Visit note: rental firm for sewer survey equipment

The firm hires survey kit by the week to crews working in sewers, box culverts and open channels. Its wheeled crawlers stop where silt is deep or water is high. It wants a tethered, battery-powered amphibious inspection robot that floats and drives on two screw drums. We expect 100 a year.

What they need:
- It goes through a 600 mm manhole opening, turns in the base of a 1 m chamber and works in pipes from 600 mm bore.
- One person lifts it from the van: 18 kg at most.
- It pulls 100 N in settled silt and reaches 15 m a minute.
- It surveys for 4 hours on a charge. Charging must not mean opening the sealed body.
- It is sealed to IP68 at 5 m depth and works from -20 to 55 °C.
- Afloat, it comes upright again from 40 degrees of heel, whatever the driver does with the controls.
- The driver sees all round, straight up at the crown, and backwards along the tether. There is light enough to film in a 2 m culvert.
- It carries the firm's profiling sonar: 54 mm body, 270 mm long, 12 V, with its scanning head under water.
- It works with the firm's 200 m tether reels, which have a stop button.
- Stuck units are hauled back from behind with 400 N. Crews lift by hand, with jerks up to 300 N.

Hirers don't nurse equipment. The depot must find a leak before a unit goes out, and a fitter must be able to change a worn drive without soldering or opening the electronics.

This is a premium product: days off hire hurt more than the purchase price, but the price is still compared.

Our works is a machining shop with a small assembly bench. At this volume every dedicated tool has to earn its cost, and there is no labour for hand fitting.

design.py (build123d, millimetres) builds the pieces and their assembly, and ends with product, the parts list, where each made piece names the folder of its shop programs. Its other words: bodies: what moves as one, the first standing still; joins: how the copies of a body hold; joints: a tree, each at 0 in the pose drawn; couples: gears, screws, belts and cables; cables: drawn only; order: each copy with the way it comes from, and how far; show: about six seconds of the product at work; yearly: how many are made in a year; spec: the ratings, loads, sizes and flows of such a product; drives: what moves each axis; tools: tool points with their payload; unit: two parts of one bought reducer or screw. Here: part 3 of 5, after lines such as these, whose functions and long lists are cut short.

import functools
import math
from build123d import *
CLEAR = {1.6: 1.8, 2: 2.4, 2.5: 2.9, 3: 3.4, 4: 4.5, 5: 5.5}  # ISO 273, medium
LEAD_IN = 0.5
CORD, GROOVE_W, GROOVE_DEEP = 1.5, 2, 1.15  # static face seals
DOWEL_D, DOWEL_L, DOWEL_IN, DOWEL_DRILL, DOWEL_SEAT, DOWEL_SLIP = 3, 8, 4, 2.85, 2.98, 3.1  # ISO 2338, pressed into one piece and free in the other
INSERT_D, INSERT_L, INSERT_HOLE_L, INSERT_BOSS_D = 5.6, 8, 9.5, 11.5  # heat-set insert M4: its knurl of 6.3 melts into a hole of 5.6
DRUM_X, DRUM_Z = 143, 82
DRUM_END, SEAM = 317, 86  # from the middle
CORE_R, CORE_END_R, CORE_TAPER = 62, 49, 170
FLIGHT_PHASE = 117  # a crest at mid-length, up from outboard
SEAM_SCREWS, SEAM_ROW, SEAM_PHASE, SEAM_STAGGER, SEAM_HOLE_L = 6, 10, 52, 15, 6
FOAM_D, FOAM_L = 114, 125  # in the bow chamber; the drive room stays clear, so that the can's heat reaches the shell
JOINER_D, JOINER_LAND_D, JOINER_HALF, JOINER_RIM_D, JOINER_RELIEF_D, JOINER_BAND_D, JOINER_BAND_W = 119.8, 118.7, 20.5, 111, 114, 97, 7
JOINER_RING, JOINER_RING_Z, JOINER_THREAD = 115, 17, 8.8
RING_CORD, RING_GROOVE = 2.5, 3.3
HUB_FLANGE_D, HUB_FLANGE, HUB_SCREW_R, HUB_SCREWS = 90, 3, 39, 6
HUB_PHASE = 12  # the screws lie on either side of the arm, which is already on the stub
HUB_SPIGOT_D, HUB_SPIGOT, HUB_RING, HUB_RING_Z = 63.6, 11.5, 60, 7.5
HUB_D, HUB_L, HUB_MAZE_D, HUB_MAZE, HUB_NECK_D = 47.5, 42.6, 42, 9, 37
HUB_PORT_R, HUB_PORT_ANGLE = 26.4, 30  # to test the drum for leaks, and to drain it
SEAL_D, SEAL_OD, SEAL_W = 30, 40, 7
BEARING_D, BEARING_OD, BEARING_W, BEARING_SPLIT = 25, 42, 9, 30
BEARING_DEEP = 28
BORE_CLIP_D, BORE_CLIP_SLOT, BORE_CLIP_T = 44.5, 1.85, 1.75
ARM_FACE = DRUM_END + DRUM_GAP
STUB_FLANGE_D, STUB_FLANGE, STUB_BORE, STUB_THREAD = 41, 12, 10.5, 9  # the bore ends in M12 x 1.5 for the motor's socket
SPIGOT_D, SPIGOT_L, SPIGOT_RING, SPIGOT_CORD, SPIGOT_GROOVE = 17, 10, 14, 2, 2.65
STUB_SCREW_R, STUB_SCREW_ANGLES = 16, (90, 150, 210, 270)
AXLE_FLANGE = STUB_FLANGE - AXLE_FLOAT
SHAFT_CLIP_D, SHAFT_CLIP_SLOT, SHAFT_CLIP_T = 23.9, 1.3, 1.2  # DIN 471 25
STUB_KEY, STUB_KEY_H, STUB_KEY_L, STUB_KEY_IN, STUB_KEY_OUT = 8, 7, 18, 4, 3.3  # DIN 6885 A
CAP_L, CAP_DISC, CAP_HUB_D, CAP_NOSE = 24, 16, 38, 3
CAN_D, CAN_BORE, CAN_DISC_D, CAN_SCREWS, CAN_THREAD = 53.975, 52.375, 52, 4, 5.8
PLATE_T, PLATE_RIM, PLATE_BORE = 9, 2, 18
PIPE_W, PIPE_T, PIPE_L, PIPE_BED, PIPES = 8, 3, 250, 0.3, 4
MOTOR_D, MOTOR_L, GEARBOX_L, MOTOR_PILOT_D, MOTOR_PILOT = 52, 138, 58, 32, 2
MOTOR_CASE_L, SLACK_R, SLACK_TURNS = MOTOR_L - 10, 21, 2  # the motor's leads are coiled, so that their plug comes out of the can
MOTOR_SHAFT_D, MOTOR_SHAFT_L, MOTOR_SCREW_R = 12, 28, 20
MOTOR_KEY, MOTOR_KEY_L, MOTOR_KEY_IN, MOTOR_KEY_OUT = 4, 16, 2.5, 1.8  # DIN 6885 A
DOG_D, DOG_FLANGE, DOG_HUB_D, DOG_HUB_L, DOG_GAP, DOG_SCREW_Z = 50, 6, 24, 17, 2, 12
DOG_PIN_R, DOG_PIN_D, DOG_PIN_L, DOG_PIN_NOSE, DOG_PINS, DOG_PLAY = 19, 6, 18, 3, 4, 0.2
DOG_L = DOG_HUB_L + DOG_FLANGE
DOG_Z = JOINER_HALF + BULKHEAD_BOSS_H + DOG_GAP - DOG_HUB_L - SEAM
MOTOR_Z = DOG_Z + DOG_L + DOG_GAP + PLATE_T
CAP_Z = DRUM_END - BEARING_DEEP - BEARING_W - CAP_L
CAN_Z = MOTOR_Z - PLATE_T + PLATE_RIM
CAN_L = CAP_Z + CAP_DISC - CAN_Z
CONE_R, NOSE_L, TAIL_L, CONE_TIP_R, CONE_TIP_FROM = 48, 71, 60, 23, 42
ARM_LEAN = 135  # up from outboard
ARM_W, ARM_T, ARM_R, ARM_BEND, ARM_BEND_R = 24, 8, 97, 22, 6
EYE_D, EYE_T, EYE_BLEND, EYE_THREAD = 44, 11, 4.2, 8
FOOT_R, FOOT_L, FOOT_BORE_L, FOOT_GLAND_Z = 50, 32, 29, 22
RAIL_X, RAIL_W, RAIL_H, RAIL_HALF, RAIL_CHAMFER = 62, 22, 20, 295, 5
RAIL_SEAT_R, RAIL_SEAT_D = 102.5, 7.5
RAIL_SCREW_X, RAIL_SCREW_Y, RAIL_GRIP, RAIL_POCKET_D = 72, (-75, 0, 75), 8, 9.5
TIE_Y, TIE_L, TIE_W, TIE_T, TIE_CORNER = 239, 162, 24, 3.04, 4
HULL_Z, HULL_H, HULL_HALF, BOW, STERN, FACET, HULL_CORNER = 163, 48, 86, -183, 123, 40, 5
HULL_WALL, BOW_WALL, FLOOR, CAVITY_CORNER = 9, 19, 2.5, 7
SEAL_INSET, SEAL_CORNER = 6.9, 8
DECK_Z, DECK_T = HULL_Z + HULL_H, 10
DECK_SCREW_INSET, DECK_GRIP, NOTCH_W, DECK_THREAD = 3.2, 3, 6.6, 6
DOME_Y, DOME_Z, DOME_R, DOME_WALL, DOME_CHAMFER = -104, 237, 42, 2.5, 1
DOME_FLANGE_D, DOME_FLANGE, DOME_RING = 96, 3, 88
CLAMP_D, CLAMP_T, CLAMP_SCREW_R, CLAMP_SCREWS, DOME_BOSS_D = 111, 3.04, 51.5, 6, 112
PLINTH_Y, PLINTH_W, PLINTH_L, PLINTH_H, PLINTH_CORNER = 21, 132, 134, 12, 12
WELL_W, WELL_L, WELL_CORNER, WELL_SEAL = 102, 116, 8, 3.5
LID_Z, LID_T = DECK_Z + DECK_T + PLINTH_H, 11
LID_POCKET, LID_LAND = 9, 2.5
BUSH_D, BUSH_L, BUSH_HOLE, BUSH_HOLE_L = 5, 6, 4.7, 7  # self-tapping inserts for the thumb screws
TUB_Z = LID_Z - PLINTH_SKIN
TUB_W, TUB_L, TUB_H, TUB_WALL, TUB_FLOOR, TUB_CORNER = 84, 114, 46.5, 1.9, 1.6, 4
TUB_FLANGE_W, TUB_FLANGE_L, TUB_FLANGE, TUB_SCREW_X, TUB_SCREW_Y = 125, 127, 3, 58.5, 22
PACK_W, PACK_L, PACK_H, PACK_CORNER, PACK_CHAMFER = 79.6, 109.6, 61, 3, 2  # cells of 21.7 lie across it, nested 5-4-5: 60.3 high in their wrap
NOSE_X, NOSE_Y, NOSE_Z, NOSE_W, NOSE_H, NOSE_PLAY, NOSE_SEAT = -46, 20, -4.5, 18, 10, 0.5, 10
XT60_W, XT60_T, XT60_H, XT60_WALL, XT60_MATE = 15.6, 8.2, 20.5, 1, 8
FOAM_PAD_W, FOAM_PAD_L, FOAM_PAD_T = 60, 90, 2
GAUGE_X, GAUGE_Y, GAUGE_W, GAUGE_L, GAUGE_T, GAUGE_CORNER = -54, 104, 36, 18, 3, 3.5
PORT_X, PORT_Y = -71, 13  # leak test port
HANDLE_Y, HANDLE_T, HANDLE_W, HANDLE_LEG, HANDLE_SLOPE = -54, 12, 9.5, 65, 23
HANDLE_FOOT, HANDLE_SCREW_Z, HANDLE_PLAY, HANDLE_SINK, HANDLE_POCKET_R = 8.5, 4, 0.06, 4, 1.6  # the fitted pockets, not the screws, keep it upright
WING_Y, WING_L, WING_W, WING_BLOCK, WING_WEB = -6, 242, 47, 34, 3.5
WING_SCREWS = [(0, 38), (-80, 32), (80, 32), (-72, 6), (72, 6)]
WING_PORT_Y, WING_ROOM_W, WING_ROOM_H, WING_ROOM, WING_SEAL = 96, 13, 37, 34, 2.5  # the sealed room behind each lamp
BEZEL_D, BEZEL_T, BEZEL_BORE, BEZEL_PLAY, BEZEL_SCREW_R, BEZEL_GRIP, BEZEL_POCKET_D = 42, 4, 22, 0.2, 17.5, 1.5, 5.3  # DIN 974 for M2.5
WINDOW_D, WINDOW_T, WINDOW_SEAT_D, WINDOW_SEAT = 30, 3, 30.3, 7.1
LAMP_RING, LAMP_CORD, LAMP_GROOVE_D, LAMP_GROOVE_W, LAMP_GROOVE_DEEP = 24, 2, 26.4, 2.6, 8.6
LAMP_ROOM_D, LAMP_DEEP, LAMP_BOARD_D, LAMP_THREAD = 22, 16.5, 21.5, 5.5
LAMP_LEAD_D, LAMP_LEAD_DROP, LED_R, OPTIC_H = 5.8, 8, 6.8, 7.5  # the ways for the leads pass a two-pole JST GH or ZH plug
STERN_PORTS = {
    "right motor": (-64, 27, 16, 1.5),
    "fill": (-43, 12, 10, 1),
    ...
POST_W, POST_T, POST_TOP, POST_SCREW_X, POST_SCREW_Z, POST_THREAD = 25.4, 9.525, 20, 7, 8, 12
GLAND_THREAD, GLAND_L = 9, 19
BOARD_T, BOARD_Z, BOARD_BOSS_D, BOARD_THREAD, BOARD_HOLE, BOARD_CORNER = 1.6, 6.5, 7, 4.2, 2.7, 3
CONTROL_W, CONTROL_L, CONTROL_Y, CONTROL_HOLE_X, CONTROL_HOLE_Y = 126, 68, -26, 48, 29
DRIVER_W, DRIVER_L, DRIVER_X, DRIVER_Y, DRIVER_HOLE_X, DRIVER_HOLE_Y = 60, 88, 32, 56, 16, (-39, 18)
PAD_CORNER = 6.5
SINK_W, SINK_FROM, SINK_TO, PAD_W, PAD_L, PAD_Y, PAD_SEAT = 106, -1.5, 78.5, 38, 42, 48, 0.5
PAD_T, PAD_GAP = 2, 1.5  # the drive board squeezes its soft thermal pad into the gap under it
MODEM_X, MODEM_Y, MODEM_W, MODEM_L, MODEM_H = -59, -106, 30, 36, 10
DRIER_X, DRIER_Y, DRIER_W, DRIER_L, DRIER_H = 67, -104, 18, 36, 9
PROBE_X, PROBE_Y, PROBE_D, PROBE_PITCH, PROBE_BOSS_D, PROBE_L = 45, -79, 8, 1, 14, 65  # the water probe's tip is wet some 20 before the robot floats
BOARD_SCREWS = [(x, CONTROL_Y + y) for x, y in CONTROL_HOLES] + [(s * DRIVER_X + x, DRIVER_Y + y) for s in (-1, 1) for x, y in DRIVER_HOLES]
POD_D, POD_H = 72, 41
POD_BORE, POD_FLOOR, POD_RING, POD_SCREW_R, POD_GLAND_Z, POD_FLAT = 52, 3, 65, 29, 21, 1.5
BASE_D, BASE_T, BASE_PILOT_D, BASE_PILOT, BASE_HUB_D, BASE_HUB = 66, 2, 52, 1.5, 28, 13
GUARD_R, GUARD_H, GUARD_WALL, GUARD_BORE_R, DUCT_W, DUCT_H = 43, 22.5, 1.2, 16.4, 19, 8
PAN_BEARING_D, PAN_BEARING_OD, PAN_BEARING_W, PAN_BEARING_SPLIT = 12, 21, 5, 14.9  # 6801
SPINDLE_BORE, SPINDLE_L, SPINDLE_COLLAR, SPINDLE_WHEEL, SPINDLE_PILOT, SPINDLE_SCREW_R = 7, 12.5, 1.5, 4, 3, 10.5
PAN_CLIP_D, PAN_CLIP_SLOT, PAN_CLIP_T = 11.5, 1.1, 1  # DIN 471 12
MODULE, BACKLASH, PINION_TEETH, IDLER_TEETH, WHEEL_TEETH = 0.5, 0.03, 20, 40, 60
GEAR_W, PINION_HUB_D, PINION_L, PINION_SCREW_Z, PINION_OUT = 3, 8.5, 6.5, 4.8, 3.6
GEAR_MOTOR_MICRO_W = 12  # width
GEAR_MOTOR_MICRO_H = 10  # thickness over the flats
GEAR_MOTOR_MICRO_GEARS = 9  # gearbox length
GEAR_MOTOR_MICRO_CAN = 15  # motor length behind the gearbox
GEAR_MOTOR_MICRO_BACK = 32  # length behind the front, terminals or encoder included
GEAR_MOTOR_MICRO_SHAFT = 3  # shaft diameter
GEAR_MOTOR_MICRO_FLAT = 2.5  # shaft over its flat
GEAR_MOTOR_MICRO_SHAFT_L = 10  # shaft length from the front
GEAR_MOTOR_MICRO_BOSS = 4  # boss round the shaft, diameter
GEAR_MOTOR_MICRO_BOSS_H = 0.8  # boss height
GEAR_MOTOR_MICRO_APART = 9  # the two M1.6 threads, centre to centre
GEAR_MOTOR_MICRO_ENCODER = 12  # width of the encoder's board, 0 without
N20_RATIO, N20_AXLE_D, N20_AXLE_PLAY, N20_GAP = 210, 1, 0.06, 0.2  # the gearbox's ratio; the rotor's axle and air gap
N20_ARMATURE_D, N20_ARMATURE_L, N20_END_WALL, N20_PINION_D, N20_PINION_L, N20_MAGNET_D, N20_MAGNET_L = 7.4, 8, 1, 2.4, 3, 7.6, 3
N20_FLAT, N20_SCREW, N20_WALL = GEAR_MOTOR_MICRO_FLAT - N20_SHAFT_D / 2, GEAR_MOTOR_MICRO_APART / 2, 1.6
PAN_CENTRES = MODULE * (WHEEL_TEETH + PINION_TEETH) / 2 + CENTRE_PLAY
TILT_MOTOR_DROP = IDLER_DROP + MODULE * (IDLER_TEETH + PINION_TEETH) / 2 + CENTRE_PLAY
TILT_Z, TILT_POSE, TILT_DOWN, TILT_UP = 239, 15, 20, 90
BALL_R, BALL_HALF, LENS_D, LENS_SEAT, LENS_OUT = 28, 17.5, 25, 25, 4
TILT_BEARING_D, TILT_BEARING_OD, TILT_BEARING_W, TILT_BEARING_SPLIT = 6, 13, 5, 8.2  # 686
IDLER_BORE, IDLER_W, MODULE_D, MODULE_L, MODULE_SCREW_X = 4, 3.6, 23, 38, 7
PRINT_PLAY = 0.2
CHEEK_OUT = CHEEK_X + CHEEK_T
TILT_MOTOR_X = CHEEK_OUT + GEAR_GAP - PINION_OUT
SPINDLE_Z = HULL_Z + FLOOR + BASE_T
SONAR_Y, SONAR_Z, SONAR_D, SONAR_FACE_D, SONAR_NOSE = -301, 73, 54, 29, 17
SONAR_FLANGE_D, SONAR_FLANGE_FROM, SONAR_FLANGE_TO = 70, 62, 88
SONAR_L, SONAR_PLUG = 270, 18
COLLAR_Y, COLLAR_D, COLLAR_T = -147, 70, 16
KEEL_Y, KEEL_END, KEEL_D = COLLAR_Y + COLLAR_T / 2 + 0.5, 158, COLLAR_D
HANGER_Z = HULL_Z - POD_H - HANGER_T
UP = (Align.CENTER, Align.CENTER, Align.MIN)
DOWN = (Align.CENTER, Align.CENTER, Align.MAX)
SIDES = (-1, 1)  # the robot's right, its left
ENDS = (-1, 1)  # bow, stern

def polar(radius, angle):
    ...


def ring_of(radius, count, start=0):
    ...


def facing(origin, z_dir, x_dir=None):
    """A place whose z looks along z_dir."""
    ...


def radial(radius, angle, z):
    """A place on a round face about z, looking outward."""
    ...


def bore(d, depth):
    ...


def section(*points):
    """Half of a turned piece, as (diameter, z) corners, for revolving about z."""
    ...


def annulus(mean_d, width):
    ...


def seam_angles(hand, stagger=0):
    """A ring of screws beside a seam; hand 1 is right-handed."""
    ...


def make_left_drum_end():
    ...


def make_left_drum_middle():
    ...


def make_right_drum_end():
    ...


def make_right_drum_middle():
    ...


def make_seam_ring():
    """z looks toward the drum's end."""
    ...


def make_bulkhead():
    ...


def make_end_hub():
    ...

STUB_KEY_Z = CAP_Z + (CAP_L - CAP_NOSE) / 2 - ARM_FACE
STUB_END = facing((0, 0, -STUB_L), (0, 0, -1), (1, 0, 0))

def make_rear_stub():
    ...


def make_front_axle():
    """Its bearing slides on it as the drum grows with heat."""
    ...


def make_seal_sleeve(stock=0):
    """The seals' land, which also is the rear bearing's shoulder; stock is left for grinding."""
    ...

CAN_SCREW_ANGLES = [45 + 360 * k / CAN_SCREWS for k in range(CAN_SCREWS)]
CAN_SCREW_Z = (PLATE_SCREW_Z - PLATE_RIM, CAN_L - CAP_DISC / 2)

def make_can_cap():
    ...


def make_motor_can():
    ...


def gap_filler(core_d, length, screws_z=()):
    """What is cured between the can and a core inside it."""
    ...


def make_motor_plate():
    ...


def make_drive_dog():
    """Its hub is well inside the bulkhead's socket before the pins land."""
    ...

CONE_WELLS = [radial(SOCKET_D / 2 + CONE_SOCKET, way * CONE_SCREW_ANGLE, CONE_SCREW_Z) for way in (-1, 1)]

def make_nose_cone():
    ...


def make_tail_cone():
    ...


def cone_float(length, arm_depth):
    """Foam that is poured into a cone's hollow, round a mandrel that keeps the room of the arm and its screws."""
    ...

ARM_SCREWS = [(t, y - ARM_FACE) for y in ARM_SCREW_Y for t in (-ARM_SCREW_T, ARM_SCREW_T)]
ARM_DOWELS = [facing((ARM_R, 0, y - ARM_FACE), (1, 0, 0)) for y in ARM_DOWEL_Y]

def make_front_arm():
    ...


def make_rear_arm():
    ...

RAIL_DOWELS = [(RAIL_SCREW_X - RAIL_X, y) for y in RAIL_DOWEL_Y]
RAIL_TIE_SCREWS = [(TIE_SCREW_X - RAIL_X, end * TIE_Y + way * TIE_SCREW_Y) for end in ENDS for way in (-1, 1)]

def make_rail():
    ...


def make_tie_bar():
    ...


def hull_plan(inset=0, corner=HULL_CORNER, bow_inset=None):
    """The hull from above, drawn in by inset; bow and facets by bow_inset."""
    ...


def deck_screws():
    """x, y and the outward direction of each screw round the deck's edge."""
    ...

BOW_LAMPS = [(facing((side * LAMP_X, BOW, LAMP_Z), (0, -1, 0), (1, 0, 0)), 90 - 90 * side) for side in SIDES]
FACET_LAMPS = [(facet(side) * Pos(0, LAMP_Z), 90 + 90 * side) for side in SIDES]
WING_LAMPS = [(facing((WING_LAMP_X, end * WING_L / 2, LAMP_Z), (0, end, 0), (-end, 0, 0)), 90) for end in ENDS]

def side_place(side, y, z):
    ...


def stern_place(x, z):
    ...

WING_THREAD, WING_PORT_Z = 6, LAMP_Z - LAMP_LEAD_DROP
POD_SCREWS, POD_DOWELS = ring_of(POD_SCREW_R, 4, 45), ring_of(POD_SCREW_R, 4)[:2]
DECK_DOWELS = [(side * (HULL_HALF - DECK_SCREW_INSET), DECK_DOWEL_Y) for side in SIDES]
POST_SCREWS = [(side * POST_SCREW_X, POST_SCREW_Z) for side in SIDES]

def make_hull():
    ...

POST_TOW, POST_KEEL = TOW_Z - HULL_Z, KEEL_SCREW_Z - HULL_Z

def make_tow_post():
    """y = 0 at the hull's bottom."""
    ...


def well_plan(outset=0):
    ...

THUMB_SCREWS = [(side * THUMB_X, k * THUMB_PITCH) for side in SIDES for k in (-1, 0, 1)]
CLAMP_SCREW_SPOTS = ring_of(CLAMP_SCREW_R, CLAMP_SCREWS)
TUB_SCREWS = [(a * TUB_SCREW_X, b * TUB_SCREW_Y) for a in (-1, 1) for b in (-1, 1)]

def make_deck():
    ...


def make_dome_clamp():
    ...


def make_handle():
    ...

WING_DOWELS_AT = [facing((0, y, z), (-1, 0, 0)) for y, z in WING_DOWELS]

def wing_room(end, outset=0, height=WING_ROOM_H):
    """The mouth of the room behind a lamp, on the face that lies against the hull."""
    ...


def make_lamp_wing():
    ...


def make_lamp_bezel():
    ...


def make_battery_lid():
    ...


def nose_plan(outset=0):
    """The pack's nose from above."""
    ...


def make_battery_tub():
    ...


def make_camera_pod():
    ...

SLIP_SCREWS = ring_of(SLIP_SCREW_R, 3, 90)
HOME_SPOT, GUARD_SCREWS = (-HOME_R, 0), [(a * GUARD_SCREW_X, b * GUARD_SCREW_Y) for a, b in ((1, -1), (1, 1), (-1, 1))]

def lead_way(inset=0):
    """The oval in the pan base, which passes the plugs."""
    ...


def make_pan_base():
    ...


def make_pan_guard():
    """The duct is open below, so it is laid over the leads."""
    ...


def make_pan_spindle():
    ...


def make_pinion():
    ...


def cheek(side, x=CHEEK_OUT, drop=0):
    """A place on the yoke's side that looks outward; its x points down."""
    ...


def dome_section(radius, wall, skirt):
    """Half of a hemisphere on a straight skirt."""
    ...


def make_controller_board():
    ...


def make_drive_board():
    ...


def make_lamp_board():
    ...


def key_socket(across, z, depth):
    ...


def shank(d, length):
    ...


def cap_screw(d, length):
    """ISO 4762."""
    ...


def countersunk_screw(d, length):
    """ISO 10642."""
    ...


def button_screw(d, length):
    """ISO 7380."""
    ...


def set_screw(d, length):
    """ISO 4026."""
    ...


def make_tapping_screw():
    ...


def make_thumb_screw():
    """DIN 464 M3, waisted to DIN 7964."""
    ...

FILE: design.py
def make_idler_screw():
    with BuildPart() as screw:
        revolve(section(*shank(3, 4), (3, 0), (IDLER_BORE, 0), (IDLER_BORE, 4), (7, 4), (7, 6.5), (0, 6.5)), Axis.Z)
        key_socket(2, 6.5, 1.5)
    return screw.part


def dowel(d, length):
    """ISO 2338."""
    with BuildPart() as pin:
        Cylinder(d / 2, length, align=UP)
        chamfer(pin.edges().filter_by(GeomType.CIRCLE), 0.1 * d)
    return pin.part


def make_dog_pin():
    with BuildPart() as pin:
        revolve(section((0, 0), (DOG_PIN_D / 2, 0), (DOG_PIN_D, DOG_PIN_NOSE), (DOG_PIN_D, DOG_PIN_L - LEAD_IN), (DOG_PIN_D - 2 * LEAD_IN, DOG_PIN_L), (0, DOG_PIN_L)), Axis.Z)
    return pin.part


def sleeve(bore_d, outer_d, length, align=UP):
    """A bearing's ring, a heat-set insert, a disc."""
    with BuildPart() as ring:
        Cylinder(outer_d / 2, length, align=align)
        if bore_d:
            Cylinder(bore_d / 2, length, align=align, mode=Mode.SUBTRACT)
    return ring.part


def parallel_key(width, height, length):
    """DIN 6885 A."""
    with BuildPart() as key:
        with BuildSketch():
            SlotOverall(length, width)
        extrude(amount=height)
    return key.part


def shaft_circlip(groove_d, thickness, width, lug, gap):
    """DIN 471, sprung into its groove."""
    r = groove_d / 2
    with BuildPart() as clip:
        with BuildSketch():
            with Locations((0, 0.2 * width)):
                Circle(r + 0.8 * width)
            with Locations((0, -0.6 * r)):
                Rectangle(gap + 2 * lug, r, align=(Align.CENTER, Align.MAX))
            Circle(r + lug, mode=Mode.INTERSECT)
            Circle(r, mode=Mode.SUBTRACT)
            Rectangle(gap, groove_d, align=(Align.CENTER, Align.MAX), mode=Mode.SUBTRACT)
            with Locations(*[polar(r + lug / 2, -90 + way * math.degrees((gap + lug) / (groove_d + lug))) for way in (-1, 1)]):
                Circle(lug / 4, mode=Mode.SUBTRACT)
        extrude(amount=thickness)
    return clip.part


def make_bore_circlip():
    """DIN 472 42 x 1.75, sprung into its groove."""
    r, width, lug, gap = BORE_CLIP_D / 2, 4.1, 5.9, 7.1
    with BuildPart() as clip:
        with BuildSketch():
            Circle(r)
            with Locations((0, -0.2 * width)):
                Circle(r - 0.8 * width, mode=Mode.SUBTRACT)
            eyes = [polar(r - lug / 2 - 0.1, -90 + way * 20) for way in (-1, 1)]
            with Locations(*eyes):
                Circle(lug / 2)
                Circle(1.25, mode=Mode.SUBTRACT)
            Rectangle(gap, 2 * r, align=(Align.CENTER, Align.MAX), mode=Mode.SUBTRACT)
        extrude(amount=BORE_CLIP_T)
    return clip.part


def o_ring(bore_d, cord):
    with BuildPart() as ring:
        Torus((bore_d + cord) / 2, cord / 2)
    return ring.part


def cord_ring(plan):
    """An O-ring as it lies in a groove that follows the plan's outline."""
    path = plan.wire()
    with BuildPart() as ring:
        with BuildSketch(Plane(origin=path @ 0, z_dir=path % 0)):
            Circle(CORD / 2)
        sweep(path=path)
    return ring.part


def make_lip_seal():
    """DIN 3760 A; the open side with the spring faces +z."""
    h, w = (SEAL_OD - SEAL_D) / 2, SEAL_W
    case = [(0.93, 0), (1, 0.1), (1, 0.9), (0.93, 1), (0.76, 1), (0.72, 0.95), (0.72, 0.28)]
    lip = [(0.3, 0.28), (0.25, 0.42), (0.42, 0.6), (0.42, 0.74), (0.3, 0.95), (0.23, 0.95), (0, 0.72), (0.14, 0.3), (0.14, 0)]
    with BuildPart() as seal:
        revolve(section(*[(SEAL_D + 2 * a * h, b * w) for a, b in case], *[(SEAL_D + 2 * a * w, b * w) for a, b in lip]), Axis.Z)
    return seal.part


# ================================================================ bought: units
def block(width, length, height, corner):
    with BuildPart() as body:
        with BuildSketch():
            RectangleRounded(width, length, corner)
        extrude(amount=height)
    return body.part


MOTOR_KEY_Z = (PLATE_T + DOG_GAP + MOTOR_SHAFT_L) / 2


def make_drum_gearmotor():
    """The gearbox's face lies on z = 0, the motor at +z."""
    with BuildPart() as motor:
        revolve(section((MOTOR_SHAFT_D + 0.1, -MOTOR_PILOT), (MOTOR_PILOT_D, -MOTOR_PILOT), (MOTOR_PILOT_D, 0), (MOTOR_D, 0), (MOTOR_D, GEARBOX_L - 1), (MOTOR_D - 1, GEARBOX_L),
                        (MOTOR_D, GEARBOX_L + 1), (MOTOR_D, MOTOR_CASE_L), (MOTOR_D - 6, MOTOR_CASE_L), (MOTOR_D - 6, MOTOR_L), (0, MOTOR_L), (0, 16), (MOTOR_SHAFT_D + 0.1, 16)), Axis.Z)
        with Locations(Rot(180, 0, 0)), PolarLocations(MOTOR_SCREW_R, 4):
            bore(5, 10)
    return motor.part


def make_drum_gearmotor_shaft():
    with BuildPart() as shaft:
        revolve(section((0, -MOTOR_SHAFT_L), (MOTOR_SHAFT_D - 1, -MOTOR_SHAFT_L), (MOTOR_SHAFT_D, 0.5 - MOTOR_SHAFT_L), (MOTOR_SHAFT_D, 16), (0, 16)), Axis.Z)
        with BuildSketch(Plane(radial(MOTOR_SHAFT_D / 2 - MOTOR_KEY_IN, 0, -MOTOR_KEY_Z))):
            SlotOverall(MOTOR_KEY_L, MOTOR_KEY)
        extrude(amount=MOTOR_KEY, mode=Mode.SUBTRACT)
    return shaft.part


def make_heat_pipe():
    """A flat heat pipe with its bed of thermal adhesive, as it lies along the can."""
    with BuildPart() as pipe:
        with BuildSketch():
            with Locations((CAN_D / 2 - PIPE_BED + PIPE_T / 2, 0)):
                RectangleRounded(PIPE_T, PIPE_W, PIPE_T / 3)
            Circle(CAN_D / 2, mode=Mode.SUBTRACT)
        extrude(amount=-PIPE_L)
    return pipe.part


def make_battery_pack():
    """In the tub's coordinates."""
    with BuildPart() as pack:
        with BuildSketch(Plane.XY.offset(TUB_FLOOR - TUB_H)):
            RectangleRounded(PACK_W, PACK_L, PACK_CORNER)
        extrude(amount=PACK_H)
        chamfer(pack.edges().group_by(Axis.Z)[0], PACK_CHAMFER)
        extrude(Pos(0, 0, NOSE_Z + LEAD_IN) * nose_plan(), NOSE_H)
        with Locations((NOSE_X, NOSE_Y, NOSE_Z + LEAD_IN)):
            Box(XT60_T - 2 * XT60_WALL - PRINT_PLAY, XT60_W - 2 * XT60_WALL - PRINT_PLAY, XT60_MATE, align=DOWN)
        chamfer(pack.faces().filter_by(Plane.XY).sort_by(SortBy.AREA)[0].edges(), 2 * LEAD_IN)
    return pack.part


def make_battery_socket():
    with BuildPart() as socket:
        Box(XT60_T, XT60_W, XT60_H, align=DOWN)
        Box(XT60_T - 2 * XT60_WALL, XT60_W - 2 * XT60_WALL, XT60_MATE, align=DOWN, mode=Mode.SUBTRACT)
    return socket.part


def make_base_bush():
    with BuildPart() as bush:
        extrude(lead_way() - lead_way(1), -4)
    return bush.part

def make_gear_motor_micro_motor():
    end = -GEAR_MOTOR_MICRO_GEARS - GEAR_MOTOR_MICRO_CAN
    top = Align.CENTER, Align.CENTER, Align.MAX
    with BuildPart() as motor:
        Box(GEAR_MOTOR_MICRO_W, GEAR_MOTOR_MICRO_H, 1.5, align=top)  # front plate
        with Locations((0, 0, -GEAR_MOTOR_MICRO_GEARS + 1)):
            Box(GEAR_MOTOR_MICRO_W, GEAR_MOTOR_MICRO_H, 1, align=top)
        with Locations((GEAR_MOTOR_MICRO_W / 2 - 1.1, 1.1 - GEAR_MOTOR_MICRO_H / 2, -0.5), (1.1 - GEAR_MOTOR_MICRO_W / 2, GEAR_MOTOR_MICRO_H / 2 - 1.1, -0.5)):
            Cylinder(1, GEAR_MOTOR_MICRO_GEARS - 1, align=top)  # posts between the plates
        with Locations((-2.4, -2.4, 0.8 - GEAR_MOTOR_MICRO_GEARS)):
            Cylinder(2, 3.2, align=UP)  # a middle gear
        Cylinder(GEAR_MOTOR_MICRO_BOSS / 2, GEAR_MOTOR_MICRO_BOSS_H, align=(Align.CENTER, Align.CENTER, Align.MIN))
        Cylinder(GEAR_MOTOR_MICRO_SHAFT / 2 + 0.03, 4, mode=Mode.SUBTRACT)
        with Locations((-GEAR_MOTOR_MICRO_APART / 2, 0, 0), (GEAR_MOTOR_MICRO_APART / 2, 0, 0)):
            Cylinder(0.8, 4, mode=Mode.SUBTRACT)
        with BuildSketch(Plane.XY.offset(-GEAR_MOTOR_MICRO_GEARS)):
            Circle(GEAR_MOTOR_MICRO_W / 2)
            Rectangle(GEAR_MOTOR_MICRO_W + 1, GEAR_MOTOR_MICRO_H, mode=Mode.INTERSECT)
        extrude(amount=-GEAR_MOTOR_MICRO_CAN)
        with Locations((0, 0, end)):
            Cylinder(2.5, 1, align=top)  # rear bearing
        with Locations((-4, 0, end), (4, 0, end)):
            Box(0.4, 1.8, 3, align=top)  # terminals
        if GEAR_MOTOR_MICRO_ENCODER:
            with Locations((0, 0, end - 2)):
                Box(GEAR_MOTOR_MICRO_ENCODER, GEAR_MOTOR_MICRO_H, 1, align=top)
        with Locations((0, 0, -GEAR_MOTOR_MICRO_GEARS - N20_END_WALL)):
            bore(N20_ARMATURE_D + 2 * N20_GAP, GEAR_MOTOR_MICRO_CAN - 2 * N20_END_WALL)  # between the field magnets
        with Locations((0, 0, N20_END_WALL - GEAR_MOTOR_MICRO_GEARS)):
            bore(N20_AXLE_D + N20_AXLE_PLAY, GEAR_MOTOR_MICRO_BACK)
    return motor.part


def make_gear_motor_micro_rotor():
    """The armature, with the gearbox's first pinion on its axle's front end and the encoder's magnet on the rear one."""
    pinion_z = N20_END_WALL + N20_GAP - GEAR_MOTOR_MICRO_GEARS
    with BuildPart() as rotor:
        with Locations((0, 0, -GEAR_MOTOR_MICRO_BACK)):
            Cylinder(N20_AXLE_D / 2, GEAR_MOTOR_MICRO_BACK + pinion_z, align=UP)
            Cylinder(N20_MAGNET_D / 2, N20_MAGNET_L, align=UP)
        with Locations((0, 0, -GEAR_MOTOR_MICRO_GEARS - GEAR_MOTOR_MICRO_CAN / 2)):
            Cylinder(N20_ARMATURE_D / 2, N20_ARMATURE_L)
        with Locations((0, 0, pinion_z)):
            Cylinder(N20_PINION_D / 2, N20_PINION_L, align=UP)
    return rotor.part


def make_gear_motor_micro_shaft():
    with BuildPart() as shaft:
        with Locations((0, 0, -4.5)):
            Cylinder(GEAR_MOTOR_MICRO_SHAFT / 2, GEAR_MOTOR_MICRO_SHAFT_L + 4.5, align=(Align.CENTER, Align.CENTER, Align.MIN))
        with Locations((0, GEAR_MOTOR_MICRO_FLAT - GEAR_MOTOR_MICRO_SHAFT / 2, GEAR_MOTOR_MICRO_BOSS_H + 0.2)):
            Box(GEAR_MOTOR_MICRO_SHAFT, GEAR_MOTOR_MICRO_SHAFT, GEAR_MOTOR_MICRO_SHAFT_L, align=(Align.CENTER, Align.MIN, Align.MIN), mode=Mode.SUBTRACT)
        with BuildSketch(Plane.XY.offset(-4.5)):
            Circle(3.3)
            with PolarLocations(3.5, 22):
                Rectangle(0.9, 0.5)  # teeth of the last gear
        extrude(amount=2.8)
    return shaft.part


SLIP_FLANGE, SLIP_L = 1.5, 16


def make_slip_ring():
    with BuildPart() as stator:
        Cylinder(BASE_HUB_D / 2, SLIP_FLANGE, align=DOWN)
        Cylinder(6.25, SLIP_L, align=DOWN)
        bore(5.1, 12)
        with Locations(*SLIP_SCREWS):
            bore(CLEAR[2], SLIP_FLANGE)
    return stator.part


def make_slip_ring_rotor():
    with BuildPart() as rotor:
        revolve(section((0, -12), (5, -12), (5, 0.5), (SPINDLE_BORE - 0.1, 0.5), (SPINDLE_BORE - 0.1, 8), (0, 8)), Axis.Z)
    return rotor.part


def make_home_sensor():
    with BuildPart() as sensor:
        revolve(section((0, -10), (5, -10), (5, 0), (7, 0), (7, 2), (5, 2), (5, 9), (0, 9)), Axis.Z)
    return sensor.part


def make_camera_module():
    """The lens looks along +z; its bezel seats on z = 0."""
    with BuildPart() as camera:
        revolve(section((0, -MODULE_L), (MODULE_D, -MODULE_L), (MODULE_D, 0), (LENS_D, 0), (LENS_D, LENS_OUT - 1), (LENS_D - 2, LENS_OUT), (LENS_D - 4, LENS_OUT), (LENS_D - 6, 2.5),
                        (15, 2.5), (13, 1.5), (10, 1.5), (6, 2.3), (0, 2.6)), Axis.Z)
        with Locations(Pos(0, 0, -MODULE_L) * Rot(180, 0, 0)), GridLocations(2 * MODULE_SCREW_X, 0, 2, 1):
            bore(2.5, 5)
    return camera.part


def make_dome():
    skirt = DOME_Z - DECK_Z
    with BuildPart() as dome:
        revolve(dome_section(DOME_R, DOME_WALL, skirt), Axis.Z)
        revolve(section((2 * DOME_R - DOME_WALL, -skirt), (DOME_FLANGE_D, -skirt), (DOME_FLANGE_D, DOME_FLANGE - skirt), (2 * DOME_R - DOME_WALL, DOME_FLANGE - skirt)), Axis.Z)
    return dome.part


LEDS = [(0, 0), *ring_of(LED_R, 6)]


def make_lamp_optic():
    """Seven collimators on one plate, with a rim that stands on the board."""
    with BuildPart() as optic:
        with Locations((0, 0, OPTIC_H)):
            Cylinder(LAMP_BOARD_D / 2, 1.2, align=DOWN)
            with Locations(*LEDS):
                Cone(1.5, 3.3, OPTIC_H - 2.2, align=DOWN)
                Cone(1.2, 2.6, 0.8, align=DOWN, mode=Mode.SUBTRACT)
        extrude(annulus(LAMP_BOARD_D - 0.5, 0.5), OPTIC_H)
    return optic.part


def fitting(thread_d, thread_l, across, hex_h, outline, bore_d=0):
    """A screw-in fitting with a sealing face on z = 0, a hexagon, and a turned outline above it."""
    with BuildPart() as body:
        revolve(section((bore_d, -thread_l), (thread_d - 1.4, -thread_l), (thread_d, 0.7 - thread_l), (thread_d, 1), *outline, (bore_d, outline[-1][1])), Axis.Z)
        with BuildSketch():
            RegularPolygon(across / 2, 6, major_radius=False)
            if bore_d:
                Circle(bore_d / 2, mode=Mode.SUBTRACT)
        extrude(amount=hex_h)
    return body.part


def make_cable_gland():
    with BuildPart() as gland:
        add(fitting(12, 6, 15, 4.6, [(12.6, 1), (12.6, 6), (14.4, 6), (14.4, 14), (13, 17.5), (10.5, GLAND_L)], 8))
        with BuildSketch(Plane.XY.offset(5.6)):
            RegularPolygon(7.5, 6, major_radius=False)
            Circle(5, mode=Mode.SUBTRACT)
        extrude(amount=6.6)
    return gland.part


# Bulkhead connectors: thread, its length, hexagon, the nose's thread; and the diameter and length of the plug
MOTOR_CONNECTOR, SONAR_CONNECTOR = (16, 9, 19, 14, 18, 34), (12, 6, 14, 10, 13, 28)
STUB_CONNECTOR = (12, 6, 17, 15, 19, 30)  # cap, bearing and seals pass over its socket
SOCKET_HEX, SOCKET_NOSE, PLUG_FROM = 4, 14, 6


def bulkhead_socket(thread_d, thread_l, across, nose_d, *_):
    return fitting(thread_d, thread_l, across, SOCKET_HEX, [(nose_d, 1), (nose_d, SOCKET_NOSE)])


def cable_plug(*sizes):
    """Coupling nut and back shell, in its socket's coordinates."""
    nose_d, d, length = sizes[3:]
    nut, end = SOCKET_NOSE + 5, PLUG_FROM + length
    with BuildPart() as body:
        revolve(section((nose_d, PLUG_FROM), (d, PLUG_FROM), (d, nut), (d - 3, nut), (d - 3, end - 6), (d - 7, end), (0, end), (0, SOCKET_NOSE), (nose_d, SOCKET_NOSE)), Axis.Z)
    return body.part


def make_tether_socket():
    with BuildPart() as socket:
        add(fitting(16, 9, 19, 5, [(15.5, 1), (15.5, 18)]))
        with Locations((0, 0, 18)), PolarLocations(4, 6):
            bore(2, 8)
    return socket.part


def make_rear_camera():
    return fitting(16, 9, 18, 4, [(17, 1), (17, 11), (12, 11), (10, 10)])


def make_power_switch():
    return fitting(16, 9, 18, 3, [(13, 1), (13, 4.5)])


def make_fill_valve():
    return fitting(10, 8, 13, 4, [(7.7, 1), (7.7, 7), (10, 7), (10, 15), (8, 16)])


def make_relief_valve():
    return fitting(10, 8, 13, 4, [(12, 1), (12, 11), (10, 12)])


def make_water_probe():
    return fitting(PROBE_D, BOARD_Z, 11, 3, [(PROBE_D, PROBE_L - 2), (PROBE_D - 4, PROBE_L)])


def make_tow_eye():
    """M6 eye bolt."""
    with BuildPart() as eye:
        revolve(section(*shank(6, 13), (6, 0), (20, 0), (20, 2), (13, 6), (0, 6)), Axis.Z)
        with Locations((0, 0, 18)):
            Torus(14, 4, rotation=(90, 0, 0))
    return eye.part


SCAN_FROM, SCAN_TO = 22, 52


def make_sonar():
    """The flat face lies on z = 0, the body at -z; the head is hollow for the transducer."""
    with BuildPart() as sonar:
        with BuildSketch(Plane.XZ):
            with BuildLine():
                r, flange_r = SONAR_D / 2, SONAR_FLANGE_D / 2
                TangentArc((r, -SONAR_NOSE), (SONAR_FACE_D / 2, 0), tangent=(0, 1))
                Polyline((SONAR_FACE_D / 2, 0), (0, 0), (0, -SONAR_L - SONAR_PLUG), (7, -SONAR_L - SONAR_PLUG), (7, -SONAR_L), (r - 2, -SONAR_L), (r, 2 - SONAR_L),
                         (r, -SONAR_FLANGE_TO), (flange_r - 1, -SONAR_FLANGE_TO), (flange_r, 1 - SONAR_FLANGE_TO), (flange_r, -SONAR_FLANGE_FROM - 9), (r + 2, -SONAR_FLANGE_FROM),
                         (r, -SONAR_FLANGE_FROM), (r, -SONAR_NOSE - 5), (r - 0.5, -SONAR_NOSE - 4.5), (r, -SONAR_NOSE - 4), (r, -SONAR_NOSE))
            make_face()
        revolve(axis=Axis.Z)
        with Locations((0, 0, -SCAN_FROM)):
            bore(SONAR_D - 10, SCAN_TO - SCAN_FROM)
            bore(6.1, SCAN_TO - SCAN_FROM + 15)
        with PolarLocations(9.6, 4, 45):
            bore(2.5, SCAN_FROM)
        for radius, count, start, depth in ((21, 4, 45, 11), (31, 6, 0, SONAR_FLANGE_FROM + 10)):  # the wells of its own screws, with their heads
            with Locations((0, 0, -depth)), PolarLocations(radius, count, start):
                Cylinder(3, 12, align=UP, mode=Mode.SUBTRACT)
                Cylinder(2.3, 2.5, align=UP)
    return sonar.part


def make_sonar_transducer():
    with BuildPart() as rotor:
        with Locations((0, 0, -SCAN_FROM - 4)):
            Cylinder(3, SCAN_TO - SCAN_FROM + 11, align=DOWN)
            Box(16, 20, 20, align=DOWN)
        with Locations(radial(8, 0, -SCAN_FROM - 14)):
            Cylinder(9, 8, align=UP)
    return rotor.part


# ================================================================ places
def axle(side, end, along, angle=ARM_LEAN):
    """On a drum's axis, `along` from its middle: z looks toward that end, x stands `angle` up from outboard."""
    out, up = polar(1, angle)
    return facing((side * DRUM_X, end * along, DRUM_Z), (0, end, 0), (side * out, 0, up))


def shell(side, end, along):
    return axle(side, end, along, FLIGHT_PHASE)


def seam(side, end, along=SEAM):
    return shell(side, end, along) * Rot(0, 0, -side * SEAM_PHASE)


def drive_line(side, y):
    """On a drum's axis."""
    return seam(side, -1, -y) * Rot(180, 0, 0)


def at(places, spots, z=0):
    return [place * Pos(x, y, z) for place in places for x, y in spots]


CORNERS = [(side, end) for side in SIDES for end in ENDS]
FLIP = Rot(180, 0, 0)
RING_SEAT = CORD / 2 - GROOVE_DEEP  # of an O-ring's middle, over the face that its groove lies in
HULL_AT, DECK_AT, LID_AT = Pos(0, 0, HULL_Z), Pos(0, 0, DECK_Z), Pos(0, PLINTH_Y, LID_Z)
POD_AT, BASE_AT, SPINDLE_AT = Pos(0, DOME_Y, HULL_Z), Pos(0, DOME_Y, HULL_Z + FLOOR), Pos(0, DOME_Y, SPINDLE_Z)
YOKE_AT = Pos(0, DOME_Y, TILT_Z)
BALL_AT = YOKE_AT * Rot(-TILT_POSE, 0, 0)
SONAR_AT = facing((0, SONAR_Y, SONAR_Z), (0, -1, 0), (1, 0, 0))
HANGER_AT, TUB_AT = Pos(0, DOME_Y, HANGER_Z), Pos(0, PLINTH_Y, TUB_Z)
COLLAR_AT, KEEL_AT = facing((0, COLLAR_Y, SONAR_Z), (0, -1, 0), (1, 0, 0)), facing((0, KEEL_Y, SONAR_Z), (0, 1, 0), (-1, 0, 0))
POST_AT, PROBE_AT = facing((0, STERN, HULL_Z), (0, 1, 0), (-1, 0, 0)), HULL_AT * Pos(PROBE_X, PROBE_Y) * FLIP
WINGS_AT = [Pos(side * HULL_HALF, WING_Y, HULL_Z) * Rot(0, 0, 90 - 90 * side) for side in SIDES]
RAILS_AT = [Pos(side * RAIL_X, 0, HULL_Z) * Rot(0, 0, 90 - 90 * side) for side in SIDES]
HUBS_AT = [shell(side, end, DRUM_END) * Rot(0, 0, side * HUB_PHASE) for side, end in CORNERS]
ARMS_AT = [axle(side, end, ARM_FACE) for side, end in CORNERS]
BEARINGS_AT = [hub * Pos(0, 0, -BEARING_DEEP - BEARING_W) for hub in HUBS_AT]
SEAL_SEATS = [Pos(0, 0, -HUB_MAZE - k * SEAL_W) for k in (2, 1)]  # in tandem, both with their spring side to the water; grease fills them and the gap outside
CANS_AT = [axle(side, 1, CAN_Z) for side in SIDES]
DOGS_AT = [drive_line(side, DOG_Z) for side in SIDES]
LAMPS = [(HULL_AT * place, clock) for place, clock in BOW_LAMPS + FACET_LAMPS] + [(wing * place, clock) for wing in WINGS_AT for place, clock in WING_LAMPS]
LAMPS_AT = [place for place, _ in LAMPS]
BEZELS_AT = [place * Rot(0, 0, clock) for place, clock in LAMPS]
PORTS_AT = {name: HULL_AT * stern_place(x, z) for name, (x, z, _, _) in STERN_PORTS.items()}
MOTOR_PORTS_AT, SONAR_PORT_AT = [PORTS_AT["right motor"], PORTS_AT["left motor"]], POD_AT * radial(POD_D / 2 - POD_FLAT, 90, -POD_GLAND_Z)
GLANDS_AT = [place * facing((FOOT_R, 0, FOOT_GLAND_Z), (1, 0, 0)) for place in ARMS_AT[1::2]]
STUB_PORTS_AT = [place * STUB_END for place in ARMS_AT[1::2]]
BUSHES_AT = [*[HULL_AT * side_place(side, WING_Y + side * end * WING_PORT_Y, WING_PORT_Z) for side, end in CORNERS], DECK_AT * Pos(GAUGE_X, GAUGE_Y, DECK_T - GAUGE_T)]
DOWELS_AT = {  # by the piece that they are pressed into
    "Lamp wing": [wing * place for wing in WINGS_AT for place in WING_DOWELS_AT], "Camera pod": at([POD_AT], POD_DOWELS), "Deck": [place * FLIP for place in at([DECK_AT], DECK_DOWELS)],
    "Rail": at(RAILS_AT, RAIL_DOWELS), "Front arm": [arm_at * place for arm_at in ARMS_AT[0::2] for place in ARM_DOWELS], "Rear arm": [arm_at * place for arm_at in ARMS_AT[1::2] for place in ARM_DOWELS],
}
SMALL_MOTORS_AT = [SPINDLE_AT * Pos(0, -PAN_CENTRES, -N20_WALL), YOKE_AT * cheek(1, TILT_MOTOR_X, TILT_MOTOR_DROP) * Rot(0, 0, 90)]
SMALL_SHAFTS_AT = [place * Rot(0, 0, 180 / PINION_TEETH) for place in SMALL_MOTORS_AT]
PINIONS_AT = [place * Pos(0, 0, PINION_OUT) for place in SMALL_SHAFTS_AT]
TILT_BEARINGS_AT = [YOKE_AT * cheek(side, CHEEK_OUT - TILT_BEARING_W) for side in SIDES]
PAN_BEARINGS_AT = [SPINDLE_AT * Pos(0, 0, -k * PAN_BEARING_W) for k in (2, 1)]
BOARD_TOP = HULL_Z + BOARD_Z + BOARD_T

if __name__ == "__main__":
    right_end, left_end, bulkhead, seam_ring, hub = make_right_drum_end(), make_left_drum_end(), make_bulkhead(), make_seam_ring(), make_end_hub()
    stub, front_axle, cap, can, plate, dog = make_rear_stub(), make_front_axle(), make_can_cap(), make_motor_can(), make_motor_plate(), make_drive_dog()
    front_arm, rear_arm, nose, tail, rail, tie_bar = make_front_arm(), make_rear_arm(), make_nose_cone(), make_tail_cone(), make_rail(), make_tie_bar()
    nose_float, tail_float = cone_float(NOSE_L, ARM_T), cone_float(TAIL_L, FOOT_L)
    wing, bezel, optic, lamp_board, drive_board = make_lamp_wing(), make_lamp_bezel(), make_lamp_optic(), make_lamp_board(), make_drive_board()
    gearmotor, gearmotor_shaft, lip_seal, bore_clip = make_drum_gearmotor(), make_drum_gearmotor_shaft(), make_lip_seal(), make_bore_circlip()
    seal_sleeve, heat_pipe, dog_pin, motor_socket, motor_plug = make_seal_sleeve(), make_heat_pipe(), make_dog_pin(), bulkhead_socket(*MOTOR_CONNECTOR), cable_plug(*MOTOR_CONNECTOR)
    stub_socket, stub_plug = bulkhead_socket(*STUB_CONNECTOR), cable_plug(*STUB_CONNECTOR)
    motor_filler, cap_filler = gap_filler(MOTOR_D, MOTOR_CASE_L), gap_filler(CAN_DISC_D, CAP_DISC, [CAP_DISC / 2])
    small_motor, small_rotor, small_shaft, pinion = make_gear_motor_micro_motor(), make_gear_motor_micro_rotor(), make_gear_motor_micro_shaft(), make_pinion()
    gland, thumb_screw, tapping_screw, wing_ring = make_cable_gland(), make_thumb_screw(), make_tapping_screw(), cord_ring(wing_room(0, WING_SEAL))
    cap_screw, countersunk_screw, button_screw, set_screw, dowel, sleeve, o_ring, parallel_key, block, shaft_circlip = map(
        functools.cache, (cap_screw, countersunk_screw, button_screw, set_screw, dowel, sleeve, o_ring, parallel_key, block, shaft_circlip))

    assembly = Compound(children=[
        HULL_AT * make_hull(),  # Hull-1
        DECK_AT * make_deck(),  # Deck-1
        DECK_AT * Pos(0, 0, RING_SEAT) * cord_ring(hull_plan(SEAL_INSET, SEAL_CORNER)),  # Deck O-ring-1
        *[DECK_AT * Pos(x, y, DECK_GRIP) * cap_screw(3, 8) for x, y, _ in deck_screws()],  # Deck screw
        DECK_AT * Pos(PORT_X, PORT_Y, DECK_T) * countersunk_screw(3, 10),  # Test port screw-1
        DECK_AT * Pos(GAUGE_X, GAUGE_Y, DECK_T - GAUGE_T) * block(GAUGE_W, GAUGE_L, GAUGE_T, GAUGE_CORNER),  # Battery gauge-1
        DECK_AT * Pos(0, HANDLE_Y + HANDLE_T / 2, DECK_T) * Rot(90, 0, 0) * make_handle(),  # Handle-1
        *[DECK_AT * facing((side * (HULL_HALF - HANDLE_SINK), HANDLE_Y, DECK_T - HANDLE_SCREW_Z), (side, 0, 0)) * cap_screw(4, 16) for side in SIDES],  # Handle screw
        Pos(0, DOME_Y, DOME_Z) * make_dome(),  # Dome-1
        DECK_AT * Pos(0, DOME_Y, DOME_FLANGE - RING_SEAT) * o_ring(DOME_RING, CORD),  # Dome O-ring-1
        DECK_AT * Pos(0, DOME_Y, -CLAMP_T) * make_dome_clamp(),  # Dome clamp-1
        *[place * FLIP * cap_screw(3, 8) for place in at([DECK_AT * Pos(0, DOME_Y)], CLAMP_SCREW_SPOTS, -CLAMP_T)],  # Dome screw
        *[place * wing for place in WINGS_AT],  # Lamp wing
        *[place * Pos(-RING_SEAT, end * WING_PORT_Y) * wing_ring for place in WINGS_AT for end in ENDS],  # Wing O-ring
        *[place * sleeve(3, LAMP_LEAD_D, HULL_WALL, DOWN) for place in BUSHES_AT],  # Lead bush
        *[place * facing((WING_WEB, y, z), (1, 0, 0)) * cap_screw(3, 8) for place in WINGS_AT for y, z in WING_SCREWS],  # Wing screw
        *[place * bezel for place in BEZELS_AT],  # Lamp bezel
        *[place * cap_screw(2.5, 6) for place in at(BEZELS_AT, ring_of(BEZEL_SCREW_R, 3), BEZEL_GRIP - BEZEL_T)],  # Bezel screw
        *[place * Pos(0, 0, -BEZEL_T - WINDOW_T) * sleeve(0, WINDOW_D, WINDOW_T) for place in LAMPS_AT],  # Lamp window
        *[place * Pos(0, 0, LAMP_CORD / 2 - LAMP_GROOVE_DEEP) * o_ring(LAMP_RING, LAMP_CORD) for place in LAMPS_AT],  # Lamp O-ring
        *[place * Pos(0, 0, BOARD_T - LAMP_DEEP) * optic for place in LAMPS_AT],  # Lamp optic
        *[place * Pos(0, 0, -LAMP_DEEP) * lamp_board for place in LAMPS_AT],  # Lamp board
        *[place * Pos(0, 0, -DOWEL_IN) * dowel(DOWEL_D, DOWEL_L) for places in DOWELS_AT.values() for place in places],  # Dowel
        *[place * gland for place in GLANDS_AT],  # Cable gland
        *[place * motor_socket for place in MOTOR_PORTS_AT],  # Motor socket
        *[place * motor_plug for place in MOTOR_PORTS_AT],  # Motor plug
        SONAR_PORT_AT * bulkhead_socket(*SONAR_CONNECTOR),  # Sonar socket-1
        SONAR_PORT_AT * cable_plug(*SONAR_CONNECTOR),  # Sonar plug-1
        PORTS_AT["tether"] * make_tether_socket(),  # Tether socket-1
        PORTS_AT["camera"] * Rot(0, 0, 30) * make_rear_camera(),  # Rear camera-1
        PORTS_AT["switch"] * Rot(0, 0, 30) * make_power_switch(),  # Power switch-1
        PORTS_AT["fill"] * make_fill_valve(),  # Fill valve-1
        PORTS_AT["relief"] * make_relief_valve(),  # Relief valve-1
        PROBE_AT * make_water_probe(),  # Water probe-1
        POST_AT * make_tow_post(),  # Tow post-1
        *[place * cap_screw(5, 20) for place in at([POST_AT], POST_SCREWS, POST_T)],  # Post screw
        POST_AT * Pos(0, POST_TOW, POST_T) * make_tow_eye(),  # Tow eye-1
        HULL_AT * Pos(0, CONTROL_Y, BOARD_Z) * make_controller_board(),  # Controller board-1
        *[HULL_AT * Pos(side * DRIVER_X, DRIVER_Y, BOARD_Z) * drive_board for side in SIDES],  # Drive board
        *[HULL_AT * Pos(side * DRIVER_X, PAD_Y, BOARD_Z - PAD_GAP) * block(PAD_W, PAD_L, PAD_T, PAD_CORNER) for side in SIDES],  # Thermal pad
        *[Pos(x, y, BOARD_TOP) * cap_screw(2.5, 5) for x, y in BOARD_SCREWS],  # Board screw
        HULL_AT * Pos(MODEM_X, MODEM_Y, FLOOR) * block(MODEM_W, MODEM_L, MODEM_H, 2),  # Modem-1
        HULL_AT * Pos(DRIER_X, DRIER_Y, FLOOR) * block(DRIER_W, DRIER_L, DRIER_H, 5),  # Desiccant-1
        LID_AT * make_battery_lid(),  # Battery lid-1
        TUB_AT * make_battery_tub(),  # Battery tub-1
        TUB_AT * Pos(NOSE_X, NOSE_Y, NOSE_Z) * make_battery_socket(),  # Battery socket-1
        TUB_AT * make_battery_pack(),  # Battery pack-1
        LID_AT * Pos(0, 0, LID_POCKET - FOAM_PAD_T) * block(FOAM_PAD_W, FOAM_PAD_L, FOAM_PAD_T, 2),  # Battery pad-1
        *[place * FLIP * cap_screw(3, 8) for place in at([TUB_AT], TUB_SCREWS, -TUB_FLANGE)],  # Tub screw
        *[place * sleeve(3, BUSH_D, BUSH_L, DOWN) for place in at([LID_AT], THUMB_SCREWS)],  # Deck insert
        Pos(0, 0, LID_Z + RING_SEAT) * cord_ring(well_plan(WELL_SEAL)),  # Lid O-ring-1
        *[place * thumb_screw for place in at([LID_AT], THUMB_SCREWS, LID_T)],  # Thumb screw
        *[place * rail for place in RAILS_AT],  # Rail
        *[Pos(side * RAIL_SCREW_X, y, HULL_Z - RAIL_GRIP) * FLIP * cap_screw(5, 16) for side in SIDES for y in RAIL_SCREW_Y],  # Rail screw
        *[HULL_AT * Pos(0, end * TIE_Y) * tie_bar for end in ENDS],  # Tie bar
        *[place * cap_screw(4, 10) for place in at(RAILS_AT, RAIL_TIE_SCREWS, TIE_T)],  # Tie screw
        *[place * front_arm for place in ARMS_AT[0::2]],  # Front arm
        *[place * rear_arm for place in ARMS_AT[1::2]],  # Rear arm
        *[place * facing((RAIL_SEAT_R, t, z), (1, 0, 0)) * cap_screw(4, 12) for place in ARMS_AT for t, z in ARM_SCREWS],  # Arm screw
        *[place * nose for place in ARMS_AT[0::2]],  # Nose cone

        *[place * tail for place in ARMS_AT[1::2]],  # Tail cone
        *[place * nose_float for place in ARMS_AT[0::2]],  # Nose float
        *[place * tail_float for place in ARMS_AT[1::2]],  # Tail float
        *[place * well * cap_screw(4, 12) for place in ARMS_AT for well in CONE_WELLS],  # Cone screw
        *[place * front_axle for place in ARMS_AT[0::2]],  # Front axle
        *[place * stub for place in ARMS_AT[1::2]],  # Rear stub
        *[place * Pos(0, 0, -flange) * seal_sleeve for place, flange in zip(ARMS_AT, 2 * (AXLE_FLANGE, STUB_FLANGE))],  # Seal sleeve
        *[place * cap_screw(4, 20) for place in at(ARMS_AT, [polar(STUB_SCREW_R, angle) for angle in STUB_SCREW_ANGLES], EYE_T)],  # Stub screw
        *[place * Pos(0, 0, SPIGOT_L / 2) * o_ring(SPIGOT_RING, SPIGOT_CORD) for place in ARMS_AT[1::2]],  # Stub O-ring
        *[place * radial(BEARING_D / 2 - STUB_KEY_IN, 0, STUB_KEY_Z) * parallel_key(STUB_KEY, STUB_KEY_H, STUB_KEY_L) for place in ARMS_AT[1::2]],  # Stub key
        *[axle(side, 1, CAP_Z - SHAFT_CLIP_T) * shaft_circlip(SHAFT_CLIP_D, SHAFT_CLIP_T, 3, 4.4, 4) for side in SIDES],  # Stub circlip
        *[axle(side, 1, CAP_Z) * cap for side in SIDES],  # Can cap
        *[place * stub_socket for place in STUB_PORTS_AT],  # Stub socket
        *[place * stub_plug for place in STUB_PORTS_AT],  # Stub plug
        *[axle(side, 1, CAP_Z) * cap_filler for side in SIDES],  # Cap gap filler
        *[axle(side, 1, MOTOR_Z) * motor_filler for side in SIDES],  # Motor gap filler
        *[place * can for place in CANS_AT],  # Motor can
        *[place * radial(CAN_D / 2, angle, z) * button_screw(3, 6) for place in CANS_AT for z in CAN_SCREW_Z for angle in CAN_SCREW_ANGLES],  # Can screw
        *[place * Pos(0, 0, CAN_L - LEAD_IN) * Rot(0, 0, 360 * k / PIPES) * heat_pipe for place in CANS_AT for k in range(PIPES)],  # Heat pipe
        *[place * Pos(0, 0, -PLATE_RIM) * plate for place in CANS_AT],  # Motor plate
        *[place * FLIP * countersunk_screw(5, 16) for place in at(CANS_AT, ring_of(MOTOR_SCREW_R, 4), -PLATE_RIM)],  # Motor screw
        *[axle(side, 1, MOTOR_Z) * gearmotor for side in SIDES],  # Drum gearmotor
        *[drive_line(side, MOTOR_Z) * gearmotor_shaft for side in SIDES],  # Drum gearmotor shaft
        *[drive_line(side, MOTOR_Z) * radial(MOTOR_SHAFT_D / 2 - MOTOR_KEY_IN, 0, -MOTOR_KEY_Z) * parallel_key(MOTOR_KEY, MOTOR_KEY, MOTOR_KEY_L) for side in SIDES],  # Motor key
        *[place * dog for place in DOGS_AT],  # Drive dog
        *[place * dog_pin for place in at(DOGS_AT, ring_of(DOG_PIN_R, DOG_PINS), DOG_L - DOG_PIN_L)],  # Dog pin
        *[place * radial(MOTOR_SHAFT_D / 2 + 5, 135, DOG_SCREW_Z) * set_screw(4, 5) for place in DOGS_AT],  # Dog set screw
        shell(-1, 1, 0) * make_right_drum_middle(),  # Right drum middle-1
        shell(1, 1, 0) * make_left_drum_middle(),  # Left drum middle-1
        *[shell(-1, end, SEAM) * right_end for end in ENDS],  # Right drum end
        *[shell(1, end, SEAM) * left_end for end in ENDS],  # Left drum end
        *[seam(side, -1) * bulkhead for side in SIDES],  # Bulkhead
        *[seam(side, 1) * seam_ring for side in SIDES],  # Seam ring
        *[seam(side, end) * Pos(0, 0, way * JOINER_RING_Z) * o_ring(JOINER_RING, RING_CORD) for side, end in CORNERS for way in (-1, 1)],  # Seam O-ring
        *[shell(side, end, SEAM) * radial(CORE_R, angle, way * SEAM_ROW) * countersunk_screw(3, 10) for side, end in CORNERS for way in (-1, 1) for angle in seam_angles(-side, SEAM_STAGGER * (way > 0))],  # Seam screw
        *[shell(side, -1, SEAM + JOINER_HALF) * sleeve(0, FOAM_D, FOAM_L) for side in SIDES],  # Foam plug
        *[place * hub for place in HUBS_AT],  # End hub
        *[place * Pos(0, 0, -HUB_RING_Z) * o_ring(HUB_RING, RING_CORD) for place in HUBS_AT],  # Hub O-ring
        *[place * sleeve(4, INSERT_D, INSERT_L, DOWN) for place in at(HUBS_AT, ring_of(HUB_SCREW_R, HUB_SCREWS), -HUB_FLANGE)],  # Hub insert
        *[place * countersunk_screw(4, 10) for place in at(HUBS_AT, ring_of(HUB_SCREW_R, HUB_SCREWS))],  # Hub screw
        *[place * countersunk_screw(3, 10) for place in at(HUBS_AT, [polar(HUB_PORT_R, HUB_PORT_ANGLE)])],  # Hub port screw
        *[place * seat * lip_seal for place in HUBS_AT for seat in SEAL_SEATS],  # Lip seal
        *[place * sleeve(BEARING_D, BEARING_SPLIT, BEARING_W) for place in BEARINGS_AT],  # Drum bearing inner ring
        *[place * sleeve(BEARING_SPLIT + 0.6, BEARING_OD, BEARING_W) for place in BEARINGS_AT],  # Drum bearing outer ring
        *[place * Pos(0, 0, -BORE_CLIP_T) * bore_clip for place in BEARINGS_AT],  # Hub circlip
        POD_AT * make_camera_pod(),  # Camera pod-1
        POD_AT * Pos(0, 0, RING_SEAT) * o_ring(POD_RING, CORD),  # Pod O-ring-1
        BASE_AT * make_pan_base(),  # Pan base-1
        SPINDLE_AT * make_base_bush(),  # Base bush-1
        *[place * cap_screw(3, 10) for place in at([SPINDLE_AT], POD_SCREWS)],  # Pod screw
        *[place * sleeve(PAN_BEARING_D, PAN_BEARING_SPLIT, PAN_BEARING_W) for place in PAN_BEARINGS_AT],  # Pan bearing inner ring
        *[place * sleeve(PAN_BEARING_SPLIT + 0.6, PAN_BEARING_OD, PAN_BEARING_W) for place in PAN_BEARINGS_AT],  # Pan bearing outer ring
        SPINDLE_AT * make_pan_spindle(),  # Pan spindle-1
        PAN_BEARINGS_AT[0] * Pos(0, 0, -PAN_CLIP_T) * shaft_circlip(PAN_CLIP_D, PAN_CLIP_T, 1.8, 3.3, 3.3),  # Pan circlip-1
        BASE_AT * Pos(0, 0, -BASE_HUB) * make_slip_ring(),  # Slip ring-1
        BASE_AT * Pos(0, 0, -BASE_HUB) * make_slip_ring_rotor(),  # Slip ring rotor-1
        *[place * FLIP * cap_screw(2, 5) for place in at([BASE_AT], SLIP_SCREWS, -BASE_HUB - SLIP_FLANGE)],  # Slip ring screw
        SPINDLE_AT * Pos(*HOME_SPOT) * make_home_sensor(),  # Pan home sensor-1
        SPINDLE_AT * make_pan_guard(),  # Pan guard-1
        *[place * cap_screw(2, 5) for place in at([SPINDLE_AT], GUARD_SCREWS, GUARD_WALL)],  # Guard screw
